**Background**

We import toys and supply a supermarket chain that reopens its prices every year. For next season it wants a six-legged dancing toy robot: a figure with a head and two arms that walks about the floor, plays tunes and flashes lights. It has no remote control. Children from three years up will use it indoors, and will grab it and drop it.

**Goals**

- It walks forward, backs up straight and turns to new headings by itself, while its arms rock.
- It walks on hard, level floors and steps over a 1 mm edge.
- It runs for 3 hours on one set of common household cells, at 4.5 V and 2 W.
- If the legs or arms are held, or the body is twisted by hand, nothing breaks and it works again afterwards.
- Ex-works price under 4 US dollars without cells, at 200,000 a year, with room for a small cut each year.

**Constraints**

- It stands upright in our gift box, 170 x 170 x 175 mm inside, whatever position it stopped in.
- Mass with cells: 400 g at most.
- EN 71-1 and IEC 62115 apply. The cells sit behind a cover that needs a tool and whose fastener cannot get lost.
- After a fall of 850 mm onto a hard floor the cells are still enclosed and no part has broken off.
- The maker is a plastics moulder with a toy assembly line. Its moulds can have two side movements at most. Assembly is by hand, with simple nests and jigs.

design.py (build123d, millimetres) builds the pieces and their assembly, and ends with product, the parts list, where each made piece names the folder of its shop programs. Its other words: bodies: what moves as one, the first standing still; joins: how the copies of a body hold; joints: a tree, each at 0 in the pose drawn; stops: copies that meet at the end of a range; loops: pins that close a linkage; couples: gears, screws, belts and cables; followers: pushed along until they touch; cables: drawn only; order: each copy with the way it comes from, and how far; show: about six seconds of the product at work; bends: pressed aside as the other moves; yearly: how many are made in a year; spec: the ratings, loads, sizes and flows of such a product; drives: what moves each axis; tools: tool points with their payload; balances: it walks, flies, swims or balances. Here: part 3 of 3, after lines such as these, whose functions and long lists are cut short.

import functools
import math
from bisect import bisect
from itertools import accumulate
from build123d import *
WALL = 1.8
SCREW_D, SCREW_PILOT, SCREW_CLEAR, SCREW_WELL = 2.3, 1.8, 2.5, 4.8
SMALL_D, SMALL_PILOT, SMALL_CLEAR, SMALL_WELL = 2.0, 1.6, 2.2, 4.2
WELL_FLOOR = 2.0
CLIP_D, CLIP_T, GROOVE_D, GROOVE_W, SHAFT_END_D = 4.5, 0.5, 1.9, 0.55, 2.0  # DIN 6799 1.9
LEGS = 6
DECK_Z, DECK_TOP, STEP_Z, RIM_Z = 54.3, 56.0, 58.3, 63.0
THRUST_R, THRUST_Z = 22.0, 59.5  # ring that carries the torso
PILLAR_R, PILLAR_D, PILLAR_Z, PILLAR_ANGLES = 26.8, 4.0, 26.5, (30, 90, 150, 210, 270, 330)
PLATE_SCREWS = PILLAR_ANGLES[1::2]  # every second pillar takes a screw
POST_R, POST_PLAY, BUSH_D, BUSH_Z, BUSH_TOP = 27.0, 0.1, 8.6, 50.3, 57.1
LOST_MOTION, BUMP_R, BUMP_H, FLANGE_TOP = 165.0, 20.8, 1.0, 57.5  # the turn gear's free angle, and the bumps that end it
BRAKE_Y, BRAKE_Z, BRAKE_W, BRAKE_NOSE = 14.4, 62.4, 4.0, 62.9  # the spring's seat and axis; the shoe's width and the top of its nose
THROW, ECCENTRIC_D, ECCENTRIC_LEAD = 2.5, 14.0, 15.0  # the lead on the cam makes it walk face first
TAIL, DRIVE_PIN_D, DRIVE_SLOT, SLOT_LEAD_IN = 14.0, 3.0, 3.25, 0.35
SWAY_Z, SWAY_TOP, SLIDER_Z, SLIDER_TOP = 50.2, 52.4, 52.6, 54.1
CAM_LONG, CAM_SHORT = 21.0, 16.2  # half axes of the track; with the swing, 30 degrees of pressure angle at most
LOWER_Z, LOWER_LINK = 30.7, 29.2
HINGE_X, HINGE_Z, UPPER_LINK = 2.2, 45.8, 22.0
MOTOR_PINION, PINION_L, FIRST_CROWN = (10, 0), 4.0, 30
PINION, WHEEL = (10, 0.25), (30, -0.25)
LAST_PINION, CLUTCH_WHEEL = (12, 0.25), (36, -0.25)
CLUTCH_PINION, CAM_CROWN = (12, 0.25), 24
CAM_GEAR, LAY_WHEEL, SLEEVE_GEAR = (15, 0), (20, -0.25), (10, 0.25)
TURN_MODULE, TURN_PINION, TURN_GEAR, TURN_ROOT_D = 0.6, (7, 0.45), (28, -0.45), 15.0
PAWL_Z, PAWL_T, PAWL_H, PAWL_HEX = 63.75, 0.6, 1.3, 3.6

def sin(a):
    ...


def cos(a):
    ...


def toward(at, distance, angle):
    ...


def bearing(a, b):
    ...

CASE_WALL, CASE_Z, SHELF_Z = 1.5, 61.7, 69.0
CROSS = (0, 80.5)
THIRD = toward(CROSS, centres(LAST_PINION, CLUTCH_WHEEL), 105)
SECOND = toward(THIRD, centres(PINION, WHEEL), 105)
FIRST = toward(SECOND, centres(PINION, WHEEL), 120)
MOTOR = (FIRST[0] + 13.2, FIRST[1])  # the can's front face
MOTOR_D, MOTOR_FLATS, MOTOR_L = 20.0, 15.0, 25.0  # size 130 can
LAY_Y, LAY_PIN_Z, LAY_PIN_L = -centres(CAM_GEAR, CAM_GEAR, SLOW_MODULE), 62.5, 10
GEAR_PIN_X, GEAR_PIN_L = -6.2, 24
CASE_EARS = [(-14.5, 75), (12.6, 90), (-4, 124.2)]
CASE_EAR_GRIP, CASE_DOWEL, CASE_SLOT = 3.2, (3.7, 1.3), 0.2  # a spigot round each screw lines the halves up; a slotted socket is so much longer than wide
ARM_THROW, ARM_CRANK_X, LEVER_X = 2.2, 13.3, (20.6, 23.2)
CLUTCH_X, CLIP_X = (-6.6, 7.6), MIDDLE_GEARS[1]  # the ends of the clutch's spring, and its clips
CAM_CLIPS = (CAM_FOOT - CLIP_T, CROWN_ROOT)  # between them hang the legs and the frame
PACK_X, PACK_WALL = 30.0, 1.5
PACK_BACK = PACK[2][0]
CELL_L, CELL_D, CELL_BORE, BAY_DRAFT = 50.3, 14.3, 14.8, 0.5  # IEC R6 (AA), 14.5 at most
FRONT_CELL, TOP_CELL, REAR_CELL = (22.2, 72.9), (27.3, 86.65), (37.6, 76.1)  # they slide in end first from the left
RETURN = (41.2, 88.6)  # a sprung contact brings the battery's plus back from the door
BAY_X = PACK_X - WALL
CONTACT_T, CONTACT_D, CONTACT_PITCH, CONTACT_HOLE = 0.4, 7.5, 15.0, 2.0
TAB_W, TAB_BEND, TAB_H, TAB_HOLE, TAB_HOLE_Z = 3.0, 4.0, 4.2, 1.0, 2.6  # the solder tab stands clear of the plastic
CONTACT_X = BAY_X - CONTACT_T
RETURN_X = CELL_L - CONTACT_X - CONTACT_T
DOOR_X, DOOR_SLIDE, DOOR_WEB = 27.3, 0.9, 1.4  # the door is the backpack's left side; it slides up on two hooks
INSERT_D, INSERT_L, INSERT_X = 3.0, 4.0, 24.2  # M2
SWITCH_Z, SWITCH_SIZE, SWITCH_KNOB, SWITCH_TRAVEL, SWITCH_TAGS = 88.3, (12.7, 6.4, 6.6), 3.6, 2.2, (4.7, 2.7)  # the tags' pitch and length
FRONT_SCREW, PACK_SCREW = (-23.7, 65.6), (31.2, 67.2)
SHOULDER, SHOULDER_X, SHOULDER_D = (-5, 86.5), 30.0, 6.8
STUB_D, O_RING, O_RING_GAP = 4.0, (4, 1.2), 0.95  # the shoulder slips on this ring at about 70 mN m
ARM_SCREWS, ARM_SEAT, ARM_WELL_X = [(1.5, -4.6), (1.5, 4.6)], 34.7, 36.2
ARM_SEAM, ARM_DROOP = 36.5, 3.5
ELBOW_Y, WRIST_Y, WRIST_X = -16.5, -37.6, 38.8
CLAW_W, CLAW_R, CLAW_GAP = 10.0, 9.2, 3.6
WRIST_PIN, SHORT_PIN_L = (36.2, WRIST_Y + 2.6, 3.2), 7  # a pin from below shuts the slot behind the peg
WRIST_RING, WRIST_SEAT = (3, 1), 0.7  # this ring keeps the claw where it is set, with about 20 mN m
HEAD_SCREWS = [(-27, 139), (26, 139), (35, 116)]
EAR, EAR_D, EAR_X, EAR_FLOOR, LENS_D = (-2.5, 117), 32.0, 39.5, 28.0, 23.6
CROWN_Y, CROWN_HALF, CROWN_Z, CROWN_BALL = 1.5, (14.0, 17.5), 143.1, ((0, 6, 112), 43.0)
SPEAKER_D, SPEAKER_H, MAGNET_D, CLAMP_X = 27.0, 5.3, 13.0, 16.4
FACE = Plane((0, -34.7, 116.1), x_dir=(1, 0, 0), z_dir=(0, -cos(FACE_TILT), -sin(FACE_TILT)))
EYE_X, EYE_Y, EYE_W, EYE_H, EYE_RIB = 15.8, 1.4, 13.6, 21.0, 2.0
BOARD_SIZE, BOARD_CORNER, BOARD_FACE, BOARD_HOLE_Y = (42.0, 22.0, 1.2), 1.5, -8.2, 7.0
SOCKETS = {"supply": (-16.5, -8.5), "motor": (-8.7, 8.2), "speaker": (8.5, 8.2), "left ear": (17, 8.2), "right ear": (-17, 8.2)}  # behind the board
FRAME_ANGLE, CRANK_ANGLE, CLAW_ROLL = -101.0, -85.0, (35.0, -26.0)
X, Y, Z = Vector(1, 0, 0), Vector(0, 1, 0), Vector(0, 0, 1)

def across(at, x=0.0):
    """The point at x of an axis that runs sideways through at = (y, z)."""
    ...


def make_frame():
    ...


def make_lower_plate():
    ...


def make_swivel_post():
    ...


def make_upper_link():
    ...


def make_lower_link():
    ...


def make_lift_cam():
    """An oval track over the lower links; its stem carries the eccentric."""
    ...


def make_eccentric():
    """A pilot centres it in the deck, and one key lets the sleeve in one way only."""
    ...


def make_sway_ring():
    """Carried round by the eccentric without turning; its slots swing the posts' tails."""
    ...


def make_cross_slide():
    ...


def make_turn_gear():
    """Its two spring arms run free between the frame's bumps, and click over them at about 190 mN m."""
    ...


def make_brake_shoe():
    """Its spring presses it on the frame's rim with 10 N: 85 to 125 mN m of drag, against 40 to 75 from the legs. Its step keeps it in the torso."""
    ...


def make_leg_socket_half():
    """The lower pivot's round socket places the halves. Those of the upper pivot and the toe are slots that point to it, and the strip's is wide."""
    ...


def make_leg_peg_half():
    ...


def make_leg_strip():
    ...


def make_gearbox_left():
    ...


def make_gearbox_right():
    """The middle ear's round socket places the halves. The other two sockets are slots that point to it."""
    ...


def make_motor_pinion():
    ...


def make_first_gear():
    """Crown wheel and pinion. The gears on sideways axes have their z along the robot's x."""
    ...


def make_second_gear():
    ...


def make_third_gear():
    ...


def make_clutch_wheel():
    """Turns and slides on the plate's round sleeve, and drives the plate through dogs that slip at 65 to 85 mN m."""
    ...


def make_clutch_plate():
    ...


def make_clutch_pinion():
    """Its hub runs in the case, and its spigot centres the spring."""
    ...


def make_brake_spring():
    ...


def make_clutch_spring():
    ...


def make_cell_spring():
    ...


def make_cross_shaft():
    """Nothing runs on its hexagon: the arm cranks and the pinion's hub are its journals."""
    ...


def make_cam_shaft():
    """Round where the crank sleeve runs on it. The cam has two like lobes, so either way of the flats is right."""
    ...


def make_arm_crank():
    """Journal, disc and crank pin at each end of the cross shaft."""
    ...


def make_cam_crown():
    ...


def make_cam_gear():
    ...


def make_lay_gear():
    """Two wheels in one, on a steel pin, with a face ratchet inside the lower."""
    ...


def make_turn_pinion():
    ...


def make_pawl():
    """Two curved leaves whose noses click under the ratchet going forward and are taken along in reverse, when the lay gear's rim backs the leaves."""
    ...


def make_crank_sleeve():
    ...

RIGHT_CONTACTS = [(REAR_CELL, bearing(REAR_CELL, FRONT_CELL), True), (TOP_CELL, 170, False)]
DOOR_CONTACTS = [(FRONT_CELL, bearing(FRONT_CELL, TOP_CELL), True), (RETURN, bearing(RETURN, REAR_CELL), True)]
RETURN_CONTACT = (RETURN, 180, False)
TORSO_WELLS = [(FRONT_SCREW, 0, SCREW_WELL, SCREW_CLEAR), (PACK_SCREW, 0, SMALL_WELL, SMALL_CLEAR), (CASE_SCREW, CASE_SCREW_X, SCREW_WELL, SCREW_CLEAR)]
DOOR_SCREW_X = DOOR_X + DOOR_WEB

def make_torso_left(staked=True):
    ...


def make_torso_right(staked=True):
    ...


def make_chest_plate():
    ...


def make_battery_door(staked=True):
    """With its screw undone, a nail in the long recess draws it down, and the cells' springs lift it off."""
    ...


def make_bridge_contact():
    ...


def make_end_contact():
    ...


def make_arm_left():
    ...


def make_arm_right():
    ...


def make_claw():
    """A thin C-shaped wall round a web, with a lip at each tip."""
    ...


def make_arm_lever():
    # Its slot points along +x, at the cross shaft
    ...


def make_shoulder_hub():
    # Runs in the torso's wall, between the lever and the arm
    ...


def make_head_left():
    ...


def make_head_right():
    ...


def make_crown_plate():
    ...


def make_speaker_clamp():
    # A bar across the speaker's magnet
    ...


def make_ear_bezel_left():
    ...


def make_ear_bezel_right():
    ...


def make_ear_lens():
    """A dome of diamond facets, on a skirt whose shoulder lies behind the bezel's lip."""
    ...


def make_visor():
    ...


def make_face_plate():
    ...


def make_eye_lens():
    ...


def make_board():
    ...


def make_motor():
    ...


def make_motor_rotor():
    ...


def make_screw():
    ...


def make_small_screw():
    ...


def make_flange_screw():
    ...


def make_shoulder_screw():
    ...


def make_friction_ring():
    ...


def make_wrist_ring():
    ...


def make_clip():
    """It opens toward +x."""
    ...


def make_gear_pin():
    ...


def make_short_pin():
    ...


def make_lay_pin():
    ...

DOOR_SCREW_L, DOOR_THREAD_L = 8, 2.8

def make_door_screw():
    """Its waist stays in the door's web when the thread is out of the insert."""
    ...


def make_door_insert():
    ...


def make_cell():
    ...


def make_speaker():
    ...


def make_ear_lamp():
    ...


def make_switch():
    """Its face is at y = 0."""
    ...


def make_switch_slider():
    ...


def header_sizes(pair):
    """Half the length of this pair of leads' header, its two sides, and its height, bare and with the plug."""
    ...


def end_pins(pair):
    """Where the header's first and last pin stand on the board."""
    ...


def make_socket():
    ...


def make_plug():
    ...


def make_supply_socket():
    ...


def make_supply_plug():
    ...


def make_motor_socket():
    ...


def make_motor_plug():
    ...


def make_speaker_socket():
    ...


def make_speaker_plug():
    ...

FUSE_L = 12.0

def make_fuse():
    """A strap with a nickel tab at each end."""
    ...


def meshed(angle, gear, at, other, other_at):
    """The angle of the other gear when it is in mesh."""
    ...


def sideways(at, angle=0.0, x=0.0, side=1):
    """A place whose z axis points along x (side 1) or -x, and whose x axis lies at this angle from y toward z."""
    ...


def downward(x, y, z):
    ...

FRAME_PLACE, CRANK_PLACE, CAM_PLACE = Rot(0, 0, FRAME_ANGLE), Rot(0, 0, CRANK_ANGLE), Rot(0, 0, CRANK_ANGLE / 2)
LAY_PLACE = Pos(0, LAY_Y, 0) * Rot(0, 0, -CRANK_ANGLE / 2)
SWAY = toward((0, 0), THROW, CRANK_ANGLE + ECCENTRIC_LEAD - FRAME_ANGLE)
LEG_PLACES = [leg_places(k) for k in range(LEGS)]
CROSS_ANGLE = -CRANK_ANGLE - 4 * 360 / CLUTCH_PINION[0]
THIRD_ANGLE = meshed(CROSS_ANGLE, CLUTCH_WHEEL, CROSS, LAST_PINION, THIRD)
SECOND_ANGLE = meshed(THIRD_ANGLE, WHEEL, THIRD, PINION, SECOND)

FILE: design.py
FIRST_ANGLE = meshed(SECOND_ANGLE, WHEEL, SECOND, PINION, FIRST)
MOTOR_PLACE = Plane(across(MOTOR), x_dir=X, z_dir=-Y).location
ROTOR_PLACE = MOTOR_PLACE * Rot(0, 0, FIRST_ANGLE * FIRST_CROWN / MOTOR_PINION[0])
ARM_CRANK_ANGLES = {1: CROSS_ANGLE + 180, -1: CROSS_ANGLE}  # left and right arm rock in turn
ARM_PINS = {side: toward(CROSS, ARM_THROW, angle) for side, angle in ARM_CRANK_ANGLES.items()}

LEVER_ANGLES = {side: bearing(SHOULDER, pin) for side, pin in ARM_PINS.items()}
ARM_PLACES = {side: Pos(across(SHOULDER)) * Rot(angle - bearing(SHOULDER, CROSS) + ARM_DROOP, 0, 0) for side, angle in LEVER_ANGLES.items()}
CLAW_PLACES = {side: ARM_PLACES[side] * Pos(side * WRIST_X, WRIST_Y - CLAW_R - 0.05, 0) * Rot(0, roll, 0) for side, roll in zip((1, -1), CLAW_ROLL)}
BOARD_PLACE = FACE.location * Pos(0, EYE_Y, BOARD_FACE - BOARD_SIZE[2])
SOCKET_PLACES = {pair: BOARD_PLACE * Pos(*at) for pair, at in SOCKETS.items()}
SWITCH_PLACE = Pos(0, PACK_BACK - PACK_WALL, SWITCH_Z)
FUSE_PLACE = SWITCH_PLACE * Pos(SWITCH_TAGS[0] - 0.8, -SWITCH_SIZE[1] - SWITCH_TAGS[1] / 2, 0.3)
CELLS = [(FRONT_CELL, -1), (TOP_CELL, 1), (REAR_CELL, 1)]  # and the side of the plus pole
BRIDGE_PLACES = [sideways(*RIGHT_CONTACTS[0][:2], -BAY_X), *(sideways(at, angle, BAY_X, -1) for at, angle, _ in DOOR_CONTACTS)]
END_PLACES = [sideways(*RIGHT_CONTACTS[1][:2], -BAY_X), sideways(*RETURN_CONTACT[:2], RETURN_X + CONTACT_T, -1)]

if __name__ == "__main__":
    post, upper_link, lower_link, strip, short_pin = make_swivel_post(), make_upper_link(), make_lower_link(), make_leg_strip(), make_short_pin()
    socket_half, peg_half, claw, lever, arm_crank = make_leg_socket_half(), make_leg_peg_half(), make_claw(), make_arm_lever(), make_arm_crank()
    screw, small_screw, flange_screw, gear_pin = make_screw(), make_small_screw(), make_flange_screw(), make_gear_pin()
    cell, cell_spring, bridge, end_contact = make_cell(), make_cell_spring(), make_bridge_contact(), make_end_contact()
    ear_lens, ear_lamp, eye_lens, socket, plug = make_ear_lens(), make_ear_lamp(), make_eye_lens(), make_socket(), make_plug()
    clip, hub, friction_ring, wrist_ring, shoulder_screw = make_clip(), make_shoulder_hub(), make_friction_ring(), make_wrist_ring(), make_shoulder_screw()
    assembly = Compound(children=[
        FRAME_PLACE * make_frame(),  # Frame-1
        FRAME_PLACE * make_lower_plate(),  # Lower plate-1
        *[FRAME_PLACE * downward(*toward((0, 0), PILLAR_R, a), PILLAR_Z - WELL_FLOOR) * small_screw for a in PLATE_SCREWS],  # Plate screw
        FRAME_PLACE * make_turn_gear(),  # Turn gear-1
        FRAME_PLACE * Pos(SWAY[0], 0, 0) * make_cross_slide(),  # Cross slide-1
        FRAME_PLACE * Pos(*SWAY, 0) * make_sway_ring(),  # Sway ring-1
        CRANK_PLACE * make_eccentric(),  # Eccentric-1
        CAM_PLACE * make_lift_cam(),  # Lift cam-1
        *[place[0] * post for place in LEG_PLACES],  # Swivel post
        *[place[0] * Pos(0, 0, BUSH_TOP + POST_PLAY) * flange_screw for place in LEG_PLACES],  # Post screw
        *[place[0] * Pos(HINGE_X, SHORT_PIN_L / 2, HINGE_Z) * Rot(90, 0, 0) * short_pin for place in LEG_PLACES],  # Hinge pin
        *[place[1] * lower_link for place in LEG_PLACES],  # Lower link
        *[place[3] * upper_link for place in LEG_PLACES],  # Upper link
        *[place[2] * peg_half for place in LEG_PLACES],  # Leg peg half
        *[place[2] * socket_half for place in LEG_PLACES],  # Leg socket half
        *[place[2] * strip for place in LEG_PLACES],  # Leg strip
        Pos(0, 0, 0) * make_gearbox_left(),  # Gearbox left-1
        Pos(0, 0, 0) * make_gearbox_right(),  # Gearbox right-1
        *[sideways(at, 0, -CASE_EAR_GRIP, -1) * screw for at in CASE_EARS],  # Gearbox screw
        MOTOR_PLACE * make_motor(),  # Motor-1
        ROTOR_PLACE * make_motor_rotor(),  # Motor rotor-1
        ROTOR_PLACE * Pos(0, 0, 3.4) * make_motor_pinion(),  # Motor pinion-1
        sideways(FIRST, FIRST_ANGLE) * make_first_gear(),  # First gear-1
        sideways(SECOND, SECOND_ANGLE) * make_second_gear(),  # Second gear-1
        sideways(THIRD, THIRD_ANGLE) * make_third_gear(),  # Third gear-1
        *[sideways(at, 0, GEAR_PIN_X) * gear_pin for at in (FIRST, SECOND, THIRD)],  # Gear pin
        sideways(CROSS, CROSS_ANGLE) * make_cross_shaft(),  # Cross shaft-1
        sideways(CROSS, CROSS_ANGLE) * make_clutch_plate(),  # Clutch plate-1
        sideways(CROSS, CROSS_ANGLE) * make_clutch_wheel(),  # Clutch wheel-1
        sideways(CROSS, CROSS_ANGLE) * make_clutch_pinion(),  # Clutch pinion-1
        sideways(CROSS, CROSS_ANGLE, CLUTCH_X[0]) * make_clutch_spring(),  # Clutch spring-1
        *[sideways(CROSS, CROSS_ANGLE, side * CLIP_X, side) * clip for side in (1, -1)],  # Clutch clip
        *[sideways(CROSS, angle, 0, side) * arm_crank for side, angle in ARM_CRANK_ANGLES.items()],  # Arm crank
        CAM_PLACE * Pos(0, 0, (sum(CAM_CLIPS) + CLIP_T) / 2) * make_cam_shaft(),  # Cam shaft-1
        *[CAM_PLACE * Pos(0, 0, z) * Rot(0, 0, 90) * clip for z in CAM_CLIPS],  # Cam clip
        CAM_PLACE * make_cam_crown(),  # Cam crown-1
        CAM_PLACE * make_cam_gear(),  # Cam gear-1
        Pos(0, LAY_Y, LAY_PIN_Z) * make_lay_pin(),  # Lay pin-1
        LAY_PLACE * make_lay_gear(),  # Lay gear-1
        LAY_PLACE * make_turn_pinion(),  # Turn pinion-1
        LAY_PLACE * Pos(0, 0, PAWL_Z) * make_pawl(),  # Pawl-1
        CRANK_PLACE * make_crank_sleeve(),  # Crank sleeve-1
        Pos(0, 0, 0) * make_torso_left(),  # Torso left-1
        Pos(0, 0, 0) * make_torso_right(),  # Torso right-1
        *[sideways(at, 0, -x - WELL_FLOOR, -1) * screw for at, x, _, _ in TORSO_WELLS[::2]],  # Torso screw
        sideways(PACK_SCREW, 0, -WELL_FLOOR, -1) * small_screw,  # Backpack screw-1
        Pos(0, 0, 0) * make_brake_shoe(),  # Brake shoe-1
        Pos(0, BRAKE_Y, BRAKE_Z) * Rot(-90, 0, 0) * make_brake_spring(),  # Brake spring-1
        Pos(0, 0, 0) * make_chest_plate(),  # Chest plate-1
        Pos(0, 0, 0) * make_battery_door(),  # Battery door-1
        sideways(PACK_SCREW, 0, INSERT_X) * make_door_insert(),  # Door insert-1
        sideways(PACK_SCREW, 0, DOOR_SCREW_X) * make_door_screw(),  # Door screw-1
        *[place * bridge for place in BRIDGE_PLACES],  # Bridge contact
        *[place * end_contact for place in END_PLACES],  # End contact
        *[sideways(at, 0, -side * CONTACT_X, side) * cell_spring for at, side in [*CELLS, (RETURN, -1)]],  # Cell spring
        *[sideways(at, 0, side * (CONTACT_X - CELL_L), side) * cell for at, side in CELLS],  # Cell
        SWITCH_PLACE * make_switch(),  # Switch-1
        SWITCH_PLACE * Pos(-SWITCH_TRAVEL / 2, 0, 0) * make_switch_slider(),  # Switch slider-1
        FUSE_PLACE * make_fuse(),  # Fuse-1
        ARM_PLACES[1] * make_arm_left(),  # Arm left-1
        ARM_PLACES[-1] * make_arm_right(),  # Arm right-1
        *[CLAW_PLACES[side] * claw for side in (1, -1)],  # Claw
        *[CLAW_PLACES[side] * Pos(0, CLAW_R + (WRIST_SEAT + 0.05) / 2, 0) * Rot(90, 0, 0) * wrist_ring for side in (1, -1)],  # Wrist ring
        *[place * downward(side * WRIST_PIN[0], *WRIST_PIN[1:]) * short_pin for side, place in ARM_PLACES.items()],  # Wrist pin
        *[sideways(SHOULDER, angle, 0, side) * lever for side, angle in LEVER_ANGLES.items()],  # Arm lever
        *[place * sideways((0, 0), 0, 0, side) * hub for side, place in ARM_PLACES.items()],  # Shoulder hub
        *[sideways(SHOULDER, 0, side * (LEVER_X[1] + O_RING_GAP / 2), side) * friction_ring for side in (1, -1)],  # Friction ring
        *[sideways(SHOULDER, 0, side * LEVER_X[0], -side) * shoulder_screw for side in (1, -1)],  # Shoulder screw
        *[place * sideways(at, 0, side * ARM_WELL_X, side) * small_screw for side, place in ARM_PLACES.items() for at in ARM_SCREWS],  # Arm screw
        Pos(0, 0, 0) * make_head_left(),  # Head left-1
        Pos(0, 0, 0) * make_head_right(),  # Head right-1
        *[sideways(at, 0, -WELL_FLOOR, -1) * screw for at in HEAD_SCREWS],  # Head screw
        Pos(0, 0, 0) * make_crown_plate(),  # Crown plate-1
        Pos(0, CROWN_Y, CROWN_Z) * make_speaker(),  # Speaker-1
        Pos(0, CROWN_Y, CROWN_Z - SPEAKER_H) * make_speaker_clamp(),  # Speaker clamp-1
        *[downward(x, CROWN_Y, CROWN_Z - SPEAKER_H - 1.5) * small_screw for x in (-CLAMP_X, CLAMP_X)],  # Clamp screw
        sideways(EAR, 0, EAR_FLOOR) * make_ear_bezel_left(),  # Ear bezel left-1
        sideways(EAR, 180, -EAR_FLOOR, -1) * make_ear_bezel_right(),  # Ear bezel right-1
        *[sideways(EAR, 0, side * EAR_FLOOR, side) * ear_lens for side in (1, -1)],  # Ear lens
        *[sideways(EAR, 90, side * (EAR_FLOOR - WALL - 1), side) * ear_lamp for side in (1, -1)],  # Ear lamp
        FACE.location * make_visor(),  # Visor-1
        FACE.location * make_face_plate(),  # Face plate-1
        *[FACE.location * Pos(x, 0, 0) * eye_lens for x in (EYE_X, -EYE_X)],  # Eye lens
        BOARD_PLACE * make_board(),  # Board-1
        *[BOARD_PLACE * downward(0, y, 0) * small_screw for y in (-BOARD_HOLE_Y, BOARD_HOLE_Y)],  # Board screw
        *[SOCKET_PLACES[pair] * socket for pair in ("left ear", "right ear")],  # Socket
        *[SOCKET_PLACES[pair] * plug for pair in ("left ear", "right ear")],  # Plug
        SOCKET_PLACES["supply"] * make_supply_socket(),  # Supply socket-1
        SOCKET_PLACES["supply"] * make_supply_plug(),  # Supply plug-1
        SOCKET_PLACES["motor"] * make_motor_socket(),  # Motor socket-1
        SOCKET_PLACES["motor"] * make_motor_plug(),  # Motor plug-1
        SOCKET_PLACES["speaker"] * make_speaker_socket(),  # Speaker socket-1
        SOCKET_PLACES["speaker"] * make_speaker_plug(),  # Speaker plug-1
    ])


# ---------------------------------------------------------------- the product
RED, BLACK, GREY, WHITE = "#e8141e plastic", "#141416 plastic", "#8b8e99 plastic", "#f0ecdc plastic"
POM, NYLON = "acetal (POM)", "PA6"
MADE = {
    ("ABS", RED): ["Head left", "Head right", "Torso left", "Torso right", "Battery door", "Arm left", "Arm right", "Leg peg half", "Leg socket half"],
    ("ABS", BLACK): ["Frame", "Lower plate", "Leg strip", "Chest plate", "Crown plate", "Speaker clamp", "Ear bezel left", "Ear bezel right", "Gearbox left", "Gearbox right"],
    ("ABS", GREY): ["Face plate"],
    ("PC", "clear"): ["Visor"],
    ("PC", "#f6e3e6 plastic"): ["Ear lens"],
    ("PC", "#eeeef2 plastic"): ["Eye lens"],
    (POM, BLACK): ["Swivel post", "Lift cam", "Eccentric", "Cross slide"],
    (NYLON, BLACK): ["Upper link", "Lower link", "Sway ring", "Claw", "Brake shoe"],
    (POM, WHITE): ["Motor pinion", "Second gear", "Clutch wheel", "Cam crown", "Cam gear", "Crank sleeve", "Turn gear", "Arm crank"],
    (POM, RED): ["Shoulder hub"],
    (NYLON, WHITE): ["First gear", "Third gear", "Clutch plate", "Clutch pinion", "Lay gear", "Turn pinion", "Pawl", "Arm lever"],
    ("steel C45", "zinc steel"): ["Cross shaft", "Cam shaft"],
    ("spring steel", "steel"): ["Clutch spring", "Brake spring"],
    ("spring steel", "nickel"): ["Cell spring"],
    ("brass C260", "nickel"): ["Bridge contact", "End contact"],
    ("FR4", "green"): ["Board"],
}
MOTOR_NAME, SWITCH_NAME = "130 size DC motor 4.5 V 1.8 W, 9000 rpm, 1 mN m, knurled shaft", "slide switch SPDT, 2.2 mm travel, 3 A 30 V DC"
PIECES = {name: {"folder": name.lower().replace(" ", "_"), "material": material, "finish": finish} for (material, finish), names in MADE.items() for name in names}
PIECES["Pawl"]["flexible"] = True
PIECES["Torso left"]["set"] = PIECES["Torso right"]["set"] = PIECES["Battery door"]["set"] = True
PIECES |= {name: {"bought": "TAPPING 2.3x8"} for name in ("Gearbox screw", "Torso screw", "Head screw")}
PIECES |= {name: {"bought": "TAPPING 2x6"} for name in ("Plate screw", "Backpack screw", "Clamp screw", "Board screw", "Arm screw")}
PIECES |= {name: {"bought": f"DIN6799 {GROOVE_D}"} for name in ("Clutch clip", "Cam clip")}
PIECES |= {
    "Post screw": {"bought": "flange head tapping screw 2.3x6", "finish": "zinc steel", "material": "steel", "grams": 0.35,
                   "threads": [{"male": True, "d": SCREW_D, "pitch": -1.0, "from": [0, 0, 0], "to": [0, 0, -6]}]},
    "Gear pin": {"bought": f"pin 2x{GEAR_PIN_L}, knurled at one end", "finish": "steel", "material": "steel", "grams": 0.58},
    "Lay pin": {"bought": f"ISO2338 2x{LAY_PIN_L}"},
    "Door screw": {"bought": f"captive screw M2x{DOOR_SCREW_L}, waisted, cross recess", "finish": "zinc steel", "material": "steel", "grams": 0.22,
                   "threads": [{"male": True, "d": SMALL_D, "pitch": 0.4, "from": [0, 0, DOOR_THREAD_L - DOOR_SCREW_L], "to": [0, 0, -DOOR_SCREW_L]}]},
    "Door insert": {"bought": "INSERT M2x4"},
    "Socket": {"bought": "header JST B2B-PH-K-S, 2 A", "finish": WHITE, "material": "PA6", "grams": 0.12},
    "Plug": {"bought": "plug JST PHR-2 with crimp contacts, 2 A", "finish": WHITE, "material": "PA6", "grams": 0.12},
    "Supply socket": {"bought": "header JST B2B-XH-A, 3 A", "finish": WHITE, "material": "PA6", "grams": 0.2},
    "Supply plug": {"bought": "plug JST XHP-2 with crimp contacts, 3 A", "finish": WHITE, "material": "PA6", "grams": 0.2},
    "Motor socket": {"bought": "header JST B3B-PH-K-S, 2 A", "finish": WHITE, "material": "PA6", "grams": 0.16},
    "Motor plug": {"bought": "plug JST PHR-3 with crimp contacts, 2 A", "finish": WHITE, "material": "PA6", "grams": 0.15},
    "Speaker socket": {"bought": "header JST B2B-ZR, 1 A", "finish": WHITE, "material": "PA6", "grams": 0.07},
    "Speaker plug": {"bought": "plug JST ZHR-2 with crimp contacts, 1 A", "finish": WHITE, "material": "PA6", "grams": 0.06},
    "Fuse": {"bought": "resettable strap fuse, 0.75 A hold, 1.5 A trip, 6 V", "finish": "nickel", "material": "nickel", "grams": 0.1},
    "Shoulder screw": {"bought": "flange head tapping screw 2x8", "finish": "zinc steel", "material": "steel", "grams": 0.3,
                       "threads": [{"male": True, "d": SMALL_D, "pitch": -0.9, "from": [0, 0, 0], "to": [0, 0, -8]}]},
    "Friction ring": {"bought": f"ORING {O_RING[0]}x{O_RING[1]}"},
    "Wrist ring": {"bought": f"ORING {WRIST_RING[0]}x{WRIST_RING[1]}"},
    "Hinge pin": {"bought": f"pin 2x{SHORT_PIN_L}, knurled at one end", "finish": "zinc steel", "material": "steel", "grams": 0.17},
    "Wrist pin": {"bought": f"pin 2x{SHORT_PIN_L}, knurled at one end, blackened", "finish": "blackened steel", "material": "steel", "grams": 0.17},
    "Cell": {"bought": "CELL AA", "grams": 23},
    "Ear lamp": {"bought": "LED 3"},
    "Motor": {"bought": MOTOR_NAME, "finish": "zinc steel", "material": "steel", "grams": 12},
    "Motor rotor": {"bought": MOTOR_NAME, "finish": "steel", "material": "steel", "grams": 6},
    "Speaker": {"bought": "speaker 27 mm 32 ohm 0.5 W", "finish": "zinc steel", "material": "steel", "grams": 6},
    "Switch": {"bought": SWITCH_NAME, "finish": "zinc steel", "material": "steel", "grams": 1.3},
    "Switch slider": {"bought": SWITCH_NAME, "finish": BLACK, "material": "PA6", "grams": 0.25},
}


def copies(name, count):
    return [f"{name}-{k + 1}" for k in range(count)]


def point(place, x=0.0, y=0.0, z=0.0):
    return [round(v, 3) for v in (place * Pos(x, y, z)).position]


def way(place, x=0.0, y=0.0, z=0.0):
    return [round(v, 5) for v in (place * Pos(x, y, z)).position - place.position]


def hinge(name, on, at, axis, **more):
    return {"name": name, "type": "hinge", "on": on, "moves": name, "at": list(at), "axis": axis, **more}


def slide(name, on, at, axis, low, high):
    return {"name": name, "type": "slide", "on": on, "moves": name, "at": list(at), "axis": axis, "range": [round(low, 2), round(high, 2)]}


def gears(follows, drive, ratio, *between):
    return {"follows": follows, "drive": drive, "ratio": ratio, "between": list(between)}


def put(names, side=None, travel=30):
    names = [names] if isinstance(names, str) else names
    return {"put": names, "from": side, "travel": travel} if side else {"put": names}


def group(name, *steps):
    return {"group": name, "steps": list(steps)}


def lead(colour, *points):
    """A 26 AWG lead through these points of the upper body."""
    points = [Vector(*p) for p in points]
    ways = [(b - a).normalized() for a, b in zip(points[:1] + points, points[1:] + points[-1:])]
    return {"d": 0.9, "finish": f"{colour} plastic", "through": [["torso", [round(v, 2) for v in p], [round(v, 3) for v in w]] for p, w in zip(points, ways)]}


def to_plug(pair, k):
    """The last two points of a lead, behind its plug and on it."""
    *_, mated = header_sizes(pair)
    return [point(BOARD_PLACE, *end_pins(pair)[k], z) for z in (-mated - 3, -mated)]


UP, DOWN, LEFT, RIGHT = [0, 0, 1], [0, 0, -1], [1, 0, 0], [-1, 0, 0]
SIDES = {1: "left", -1: "right"}
# Springs and leads are soldered to the contacts before these go into the plastic
SPRUNG_CONTACTS = dict(zip(("front contact", "top contact", "rear contact", "return contact"), zip(copies("Cell spring", 4), ("Bridge contact-2", "End contact-1", "Bridge contact-1", "End contact-2"))))
ARM_SCREW_PAIRS = {1: copies("Arm screw", 4)[:2], -1: copies("Arm screw", 4)[2:]}
SOCKET_COPIES = ["Supply socket-1", "Motor socket-1", "Speaker socket-1", *copies("Socket", 2)]
PLUG_COPIES = ["Supply plug-1", "Motor plug-1", "Speaker plug-1", *copies("Plug", 2)]
BODIES = {
    "frame": ["Frame-1", "Lower plate-1", *copies("Plate screw", 3)],
    "turn gear": ["Turn gear-1"],
    "torso": [*(f"{name} {side}-1" for name in ("Torso", "Gearbox", "Head", "Ear bezel") for side in SIDES.values()),
              *(f"{name}-1" for name in ("Motor", "Lay pin", "Brake shoe", "Brake spring", "Backpack screw", "Chest plate", "Battery door", "Door screw", "Door insert", "Switch", "Fuse",
                                         "Crown plate", "Speaker", "Speaker clamp", "Visor", "Face plate", "Board")),
              *(copy for name in ("Torso screw", "End contact", "Clamp screw", "Ear lens", "Ear lamp", "Eye lens", "Board screw") for copy in copies(name, 2)),
              *(copy for name in ("Gearbox screw", "Gear pin", "Bridge contact", "Cell", "Head screw") for copy in copies(name, 3)), *copies("Cell spring", 4),
              *SOCKET_COPIES, *PLUG_COPIES],
    "switch": ["Switch slider-1"],
    "rotor": ["Motor rotor-1", "Motor pinion-1"],
    "first gear": ["First gear-1"],
    "second gear": ["Second gear-1"],
    "third gear": ["Third gear-1"],
    "cross shaft": ["Cross shaft-1", "Clutch plate-1", "Clutch wheel-1", "Clutch pinion-1", "Clutch spring-1", *copies("Clutch clip", 2), *copies("Arm crank", 2)],
    "cam": ["Cam shaft-1", "Cam crown-1", "Cam gear-1", "Lift cam-1", *copies("Cam clip", 2)],
    "lay gear": ["Lay gear-1"],
    "crank": ["Crank sleeve-1", "Eccentric-1"],
    "turn pinion": ["Turn pinion-1", "Pawl-1"],
    "cross slide": ["Cross slide-1"],
    "sway ring": ["Sway ring-1"],
}
JOINTS = [
    hinge("turn gear", "frame", (0, 0, DECK_TOP), UP, range=[-LOST_MOTION, 0]),
    {**hinge("waist", "turn gear", (0, 0, THRUST_Z), UP), "moves": "torso"},
    hinge("crank", "torso", (0, 0, CASE_Z), UP),
    hinge("lay gear", "torso", (0, LAY_Y, CASE_Z), UP),
    hinge("cam", "torso", (0, 0, SHELF_Z), UP),
    hinge("turn pinion", "torso", (0, LAY_Y, CASE_Z), UP),
    *(hinge(name, "torso", across(at), LEFT) for name, at in (("cross shaft", CROSS), ("third gear", THIRD), ("second gear", SECOND), ("first gear", FIRST))),
    hinge("rotor", "torso", across(MOTOR), [0, -1, 0]),
    slide("switch", "torso", point(SWITCH_PLACE), LEFT, 0, SWITCH_TRAVEL),
    slide("cross slide", "frame", (0, 0, SLIDER_Z), way(FRAME_PLACE, x=1), -THROW - SWAY[0], THROW - SWAY[0]),
    slide("sway ring", "cross slide", (0, 0, SWAY_TOP), way(FRAME_PLACE, y=1), -THROW - SWAY[1], THROW - SWAY[1]),
]
COUPLES = [
    gears("lay gear", "crank", -SLEEVE_GEAR[0] / LAY_WHEEL[0], "Lay gear-1", "Crank sleeve-1"),
    {**gears("waist", "turn pinion", TURN_PINION[0] / TURN_GEAR[0], "Turn gear-1", "Turn pinion-1"), "planet": True},
    gears("cam", "lay gear", -1, "Cam gear-1", "Lay gear-1"),
    gears("cross shaft", "cam", -CAM_CROWN / CLUTCH_PINION[0], "Clutch pinion-1", "Cam crown-1"),
    gears("third gear", "cross shaft", -CLUTCH_WHEEL[0] / LAST_PINION[0], "Third gear-1", "Clutch wheel-1"),
    gears("second gear", "third gear", -WHEEL[0] / PINION[0], "Second gear-1", "Third gear-1"),
    gears("first gear", "second gear", -WHEEL[0] / PINION[0], "First gear-1", "Second gear-1"),
    gears("rotor", "first gear", FIRST_CROWN / MOTOR_PINION[0], "Motor pinion-1", "First gear-1"),
]
LOOPS = [{"between": ["sway ring", "crank"], "at": point(FRAME_PLACE, *SWAY, SWAY_TOP), "axis": UP}]
JOINS = [
    # Hexagons and flats carry the torque, and clips or their neighbours hold these pieces in place: the press only takes out the play
    *([a, "Cross shaft-1", "press"] for a in ("Arm crank-1", "Arm crank-2", "Clutch plate-1")), *([a, "Cam shaft-1", "press"] for a in ("Cam crown-1", "Cam gear-1")), ["Pawl-1", "Turn pinion-1", "press"],
    ["Motor pinion-1", "Motor rotor-1", "press"], *([pin, "Gearbox left-1", "press"] for pin in copies("Gear pin", 3)), ["Door insert-1", "Torso left-1", "press"],
    *([shell, contact, "stake"] for shell, contacts in (("Torso right-1", ("Bridge contact-1", "End contact-1")), ("Battery door-1", ("Bridge contact-2", "Bridge contact-3")), ("Torso left-1", ("End contact-2",))) for contact in contacts),
    *([spring, contact, "solder"] for spring, contact in SPRUNG_CONTACTS.values()), ["Fuse-1", "Switch-1", "solder"],
    *(join for header, housing in zip(SOCKET_COPIES, PLUG_COPIES) for join in ([header, "Board-1", "solder"], [housing, header, "press"])),
    ["Chest plate-1", "Torso left-1", "glue"], ["Face plate-1", "Visor-1", "glue"], *([lens, "Face plate-1", "glue"] for lens in copies("Eye lens", 2)),
    *([piece, f"Head {side}-1", "glue"] for k, side in enumerate(SIDES.values(), 1) for piece in (f"Ear bezel {side}-1", f"Ear lamp-{k}")),
]
FOLLOWERS, LEG_GROUPS = [], []
for k, (post_place, lower_place, leg_place, upper_place) in enumerate(LEG_PLACES, 1):
    swivel, lower, upper, leg = (f"{name} {k}" for name in ("swivel", "lower link", "upper link", "leg"))
    outward, sideward = way(post_place, x=1), way(post_place, y=1)
    inward, other_side = way(post_place, x=-1), way(post_place, y=-1)
    radial = FRAME_PLACE * Rot(0, 0, 360 * (k - 1) / LEGS)
    out_now = POST_R - (post_place.position - lower_place.position).dot(Vector(outward))
    BODIES |= {swivel: [f"Swivel post-{k}", f"Post screw-{k}", f"Hinge pin-{k}"], lower: [f"Lower link-{k}"], upper: [f"Upper link-{k}"],
               leg: [f"Leg peg half-{k}", f"Leg socket half-{k}", f"Leg strip-{k}"]}
    JOINTS += [hinge(swivel, "frame", point(post_place, z=DECK_Z), UP), slide(lower, swivel, point(post_place, z=LOWER_Z), outward, CAM_SHORT - 0.4 - out_now, CAM_LONG + 0.1 - out_now),
               hinge(leg, lower, point(lower_place, LOWER_LINK), sideward), hinge(upper, swivel, point(upper_place), sideward)]
    LOOPS += [{"between": ["sway ring", swivel], "type": "slot", "at": point(post_place, -TAIL, 0, SWAY_TOP), "axis": UP, "along": way(radial, x=1)},
              {"between": [upper, leg], "at": point(upper_place, UPPER_LINK), "axis": sideward}]
    FOLLOWERS += [{"joint": lower, "between": [f"Lower link-{k}", "Lift cam-1"], "pushed": True}]
    JOINS += [[f"Hinge pin-{k}", f"Swivel post-{k}", "press"], [f"Leg peg half-{k}", f"Leg socket half-{k}", "glue"]]
    LEG_GROUPS += [group(leg, put(f"Swivel post-{k}"), put(f"Lower link-{k}", inward, 35), put(f"Upper link-{k}", outward, 10), put(f"Hinge pin-{k}", sideward, 10),
                         put(f"Leg peg half-{k}", sideward, 15), put(f"Leg strip-{k}", other_side, 12), put(f"Leg socket half-{k}", other_side, 15))]
for k, (side, name) in enumerate(SIDES.items(), 1):
    arm, wrist = f"{name} arm", f"{name} wrist"
    BODIES |= {arm: [f"Arm {name}-1", *(f"{piece}-{k}" for piece in ("Arm lever", "Shoulder hub", "Friction ring", "Shoulder screw", "Wrist pin")), *ARM_SCREW_PAIRS[side]], wrist: [f"Claw-{k}", f"Wrist ring-{k}"]}
    JOINTS += [hinge(arm, "torso", across(SHOULDER, side * SHOULDER_X), LEFT),
               hinge(wrist, arm, point(CLAW_PLACES[side], y=CLAW_R + 1), way(CLAW_PLACES[side], y=1), holds_by=[f"Wrist ring-{k}", f"Arm {name}-1"])]
    LOOPS += [{"between": [arm, "cross shaft"], "type": "slot", "at": list(across(ARM_PINS[side], side * LEVER_X[0])), "axis": LEFT,
               "along": [0, cos(LEVER_ANGLES[side]), sin(LEVER_ANGLES[side])]}]
    JOINS += [[f"Wrist pin-{k}", f"Arm {name}-1", "press"]]


def torso_steps(k, side, *contacts):
    name, inside = SIDES[side], [-side, 0, 0]
    return [group(f"{name} claw", put(f"Claw-{k}"), put(f"Wrist ring-{k}", way(CLAW_PLACES[side], y=1), 8)),
            group(f"{name} arm", put(f"Arm {name}-1"), put(f"@{name} claw", inside, 20), put(f"Wrist pin-{k}", way(ARM_PLACES[side], z=-1), 10)),
            group(f"{name} side", put(f"Torso {name}-1"), *(put(contact, LEFT) for contact in contacts),
                  put(f"Shoulder hub-{k}", [side, 0, 0], 15), *(put(f"{piece}-{k}", inside) for piece in ("Friction ring", "Arm lever", "Shoulder screw")))]


def helmet_steps(k, side):
    name, inside, outside = SIDES[side], [-side, 0, 0], [side, 0, 0]
    return [group(f"{name} ear", put(f"Ear bezel {name}-1"), put(f"Ear lens-{k}", inside, 20)),
            group(f"{name} helmet", put(f"Head {name}-1"), put(f"Ear lamp-{k}", inside), put(f"@{name} ear", outside, 15))]


BEHIND, CLUTCH_CLIP_WAY = way(FACE.location, z=-1), way(sideways(CROSS, CROSS_ANGLE), x=-1)
ORDER = [
    group("motor", put(["Motor-1", "Motor rotor-1"]), put("Motor pinion-1", [0, -1, 0], 10)),
    group("lay shaft", put("Turn pinion-1"), put("Pawl-1", UP, 10), put("Lay pin-1", UP, 10), put("Lay gear-1", UP, 12)),

    group("clutch", put("Cross shaft-1"), put("Clutch clip-1", CLUTCH_CLIP_WAY, 8), put("Clutch plate-1", RIGHT, 35), put("Clutch wheel-1", RIGHT, 35), put("Clutch spring-1", RIGHT)),
    group("upright gears", put("Cam shaft-1"), put("Cam gear-1", UP, 15), put("Cam crown-1", UP, 10), put("Cam clip-2", way(CAM_PLACE, y=-1), 14), put("Crank sleeve-1", DOWN, 45), put("@lay shaft", [0, -1, 0], 10)),
    group("gearbox", put("Gearbox left-1"), put(copies("Gear pin", 3), RIGHT), put("Arm crank-1", LEFT, 10), put("Third gear-1", RIGHT), put("@clutch", RIGHT, 40),
          put("Second gear-1", RIGHT), put("First gear-1", RIGHT), put("@motor", RIGHT), put("@upright gears", RIGHT), put("Clutch pinion-1", RIGHT, 18), put("Clutch clip-2", CLUTCH_CLIP_WAY, 8),
          put("Gearbox right-1", RIGHT), put(copies("Gearbox screw", 3), RIGHT), put("Arm crank-2", RIGHT, 10)),
    *(group(name, put(contact), put(spring, RIGHT if name == "front contact" else LEFT, 10)) for name, (spring, contact) in SPRUNG_CONTACTS.items()),
    group("door", put("Battery door-1"), put("@front contact", RIGHT, 10), put("Bridge contact-3", RIGHT, 10)),
    group("switch", put(["Switch-1", "Switch slider-1"]), put("Fuse-1", UP, 8)),
    *torso_steps(1, 1, "@return contact", "Door insert-1"), *torso_steps(2, -1, "@top contact", "@rear contact"), *helmet_steps(1, 1), *helmet_steps(2, -1),
    group("board", put("Board-1"), put(SOCKET_COPIES, BEHIND, 8)),
    group("face", put("Face plate-1"), put(copies("Eye lens", 2), BEHIND, 12), put("@board", BEHIND, 10), put(copies("Board screw", 2), BEHIND, 10), put("Visor-1", way(FACE.location, z=1), 10)),
    group("crown", put("Crown plate-1"), put("Speaker-1", DOWN, 10), put("Speaker clamp-1", DOWN, 10), put(copies("Clamp screw", 2), DOWN, 10)),
    group("brake", put("Brake shoe-1"), put("Brake spring-1", [0, -1, 0], 10)),
    group("upper body", put("@left side"), put("@gearbox", RIGHT, 50), put("@switch", RIGHT, 20), put("Chest plate-1", RIGHT, 20), put("@brake", RIGHT, 10), put("@right side", RIGHT, 35),
          put([*copies("Torso screw", 2), "Backpack screw-1"], RIGHT, 45), put("@left helmet", LEFT, 30), put("@face", RIGHT, 45), put("@crown", RIGHT, 30),
          put(PLUG_COPIES, BEHIND, 6), put("@right helmet", RIGHT, 45), put(copies("Head screw", 3), RIGHT, 45),
          put("@left arm", LEFT, 15), put(ARM_SCREW_PAIRS[1], LEFT, 12), put("@right arm", RIGHT, 15), put(ARM_SCREW_PAIRS[-1], RIGHT, 12)),
    *LEG_GROUPS,
    # The frame lies upside down in a nest, with the jig's pin through eccentric and cam; each leg goes in by itself and is screwed at once
    put("Frame-1"), put("Cross slide-1", DOWN, 35), put("Sway ring-1", DOWN, 35), put("Eccentric-1", DOWN, 35), put("Lift cam-1", DOWN, 35),
    *(step for k, place in enumerate(LEG_PLACES, 1) for step in ({"put": [f"@leg {k}"], "path": [[0, 0, -7.4], way(place[0], x=25)]}, put(f"Post screw-{k}", UP, 15))),
    put("Turn gear-1", UP, 10), put("@upper body", UP, 45), {"put": ["Cam clip-1"], "path": [way(CAM_PLACE, y=-4), [0, 0, -30]]}, put("Lower plate-1", DOWN), put(copies("Plate screw", 3), DOWN),
    *(put(cell, LEFT, 58) for cell in copies("Cell", 3)),
    {"put": ["@door"], "path": [[0, 0, -DOOR_SLIDE], [15, 0, 0]]},
    put("Door screw-1", LEFT, 10),
]

MOTOR_TAG = (MOTOR[0] + 22.8, MOTOR[1] + MOTOR_FLATS / 2 + 2)
SWITCH_TAG = (PACK_BACK - PACK_WALL - SWITCH_SIZE[1] - SWITCH_TAGS[1] / 2, SWITCH_Z + 0.3)
MINUS_TAB, PLUS_TAB = (point(place, TAB_BEND + 1.5 * CONTACT_T, 0, TAB_HOLE_Z) for place in END_PLACES)
SLACK = [(-17.5, 13, 86), (-16, 9, 77), (-15.5, 7, 72), (-15.5, 4.5, 76), (-15.5, 5.5, 86), (-15, 4.5, 93)]
EAR_LOOP = [(20.6, 1, 118.5), (21, 12, 119.5), (21, 22, 123), (21, 22, 130), (20, 10, 131.5), (18, -6, 129)]
product = {
    "name": "Six-legged dancing toy robot", "yearly": 200000, "pieces": PIECES, "bodies": BODIES, "joins": JOINS, "joints": JOINTS,
    "loops": LOOPS, "couples": COUPLES, "followers": FOLLOWERS, "bends": [["Pawl-1", "Lay gear-1"]], "balances": True,
    "stops": [{"joint": "turn gear", "at": at, "between": ["Turn gear-1", "Frame-1"]} for at in (-LOST_MOTION, 0)],
    # The motor drives the crank through seven meshes, and the clutch sets the peak; cam, arms and waist share this one drive
    "drives": [{"joint": "crank", "by": ["Motor-1", "Motor rotor-1"], "rated": 0.04, "peak": 0.06, "speed": 660}],
    "tools": [{"on": f"Claw-{k}", "at": point(ARM_PLACES[side], side * WRIST_X, WRIST_Y - CLAW_R), "payload_kg": 0} for k, side in enumerate(SIDES, 1)],
    # One rail: 4.5 V from three AA cells, 0.44 A running, 0.9 A with the clutch slipping and 1.5 A for an instant at each start, through a resettable fuse
    # at the cells, the 3 A slide switch (the only stop) and a reverse guard on the board. The controller has a diode and a store of its own.
    # The plug of the cells bears 3 A, those of motor and ears 2 A, the speaker's 1 A.
    # Motor: MOSFET H-bridge on the board, 4 A, yellow and blue leads. Speaker: transistor on the board, 0.14 A, white leads.
    # Ear lamps: the controller's output and a resistor each, 10 mA, green and grey leads. The eye lamps stand on the board. There is no electric brake, encoder or sensor.
    # The leads to the fuse, the right torso half and the ears have slack, so that they are joined while the shells stand open
    "cables": [
        lead("red", PLUS_TAB, (18.6, 39.4, 87.8), (17, 42.6, 86.8), (11.5, 43.6, 86.6), (8.4, 43.4, 89.6), (11.5, 43, 92.6), (16.4, 43, 92.4), (17.4, 41, 89.6), point(FUSE_PLACE, FUSE_L - 1.5, 0, 0.9)),
        lead("red", across(SWITCH_TAG), (-1, 37.1, 91), (-6, 37, 92.6), (-20, 36.6, 93.2), (-24.6, 34, 93.55), (-25.2, 27, 93.55), (-24.8, 20.5, 93.5), (-22, 16.6, 91.6),
             *((x, y + 1.4, z + 1.4) for x, y, z in SLACK), (-16, 4, 101), (-18, -6, 107), *to_plug("supply", 0)),
        lead("black", MINUS_TAB, (-25.4, 21.4, 89.6), (-25.2, 19, 90.7), (-20.5, 16.2, 88.4), *SLACK, (-14, 4, 101), (-15.5, -6, 107), *to_plug("supply", 1)),
        *(lead(colour, across(MOTOR_TAG, x), (x - 1, MOTOR_TAG[0] - 4, 123), (2 * k - 9.7, 6, 127), (2 * k - 9.7, -8, 128), *to_plug("motor", k))
          for k, (colour, x) in enumerate((("yellow", -4), ("blue", 4)))),
        *(lead("white", (x, -8.5, CROWN_Z - 2.5), (x + 1, -9.5, 136), (x + 4, -10.5, 130), *to_plug("speaker", k)) for k, x in enumerate((2, 5))),
        *(lead(colour, across((EAR[0], EAR[1] + z), side * (EAR_FLOOR - WALL - 5)), *((side * x + z, y, height + z) for x, y, height in EAR_LOOP), *to_plug(f"{name} ear", k))
          for side, name in SIDES.items() for k, (colour, z) in enumerate((("grey", -1.25), ("green", 1.25)))),
    ],
    "order": ORDER,
    "show": [{"move": {"switch": SWITCH_TRAVEL}, "seconds": 0.3}, {"light": True, "seconds": 0.2},
             {"move": {"crank": 1080, "turn pinion": 0, "turn gear": 0}, "seconds": 1.7, "steady": True},
             {"move": {"crank": 1080 - 8 * LOST_MOTION, "turn pinion": 4 * LOST_MOTION, "turn gear": -LOST_MOTION}, "seconds": 2, "steady": True},
             {"move": {"crank": 1080 - 16 * LOST_MOTION, "turn pinion": 8 * LOST_MOTION, "turn gear": -LOST_MOTION}, "seconds": 2, "steady": True}],
    "spec": {"size": [None, None, 155], "grams": 356, "volts": 4.5, "watts": 2, "run_hours": 3},
}
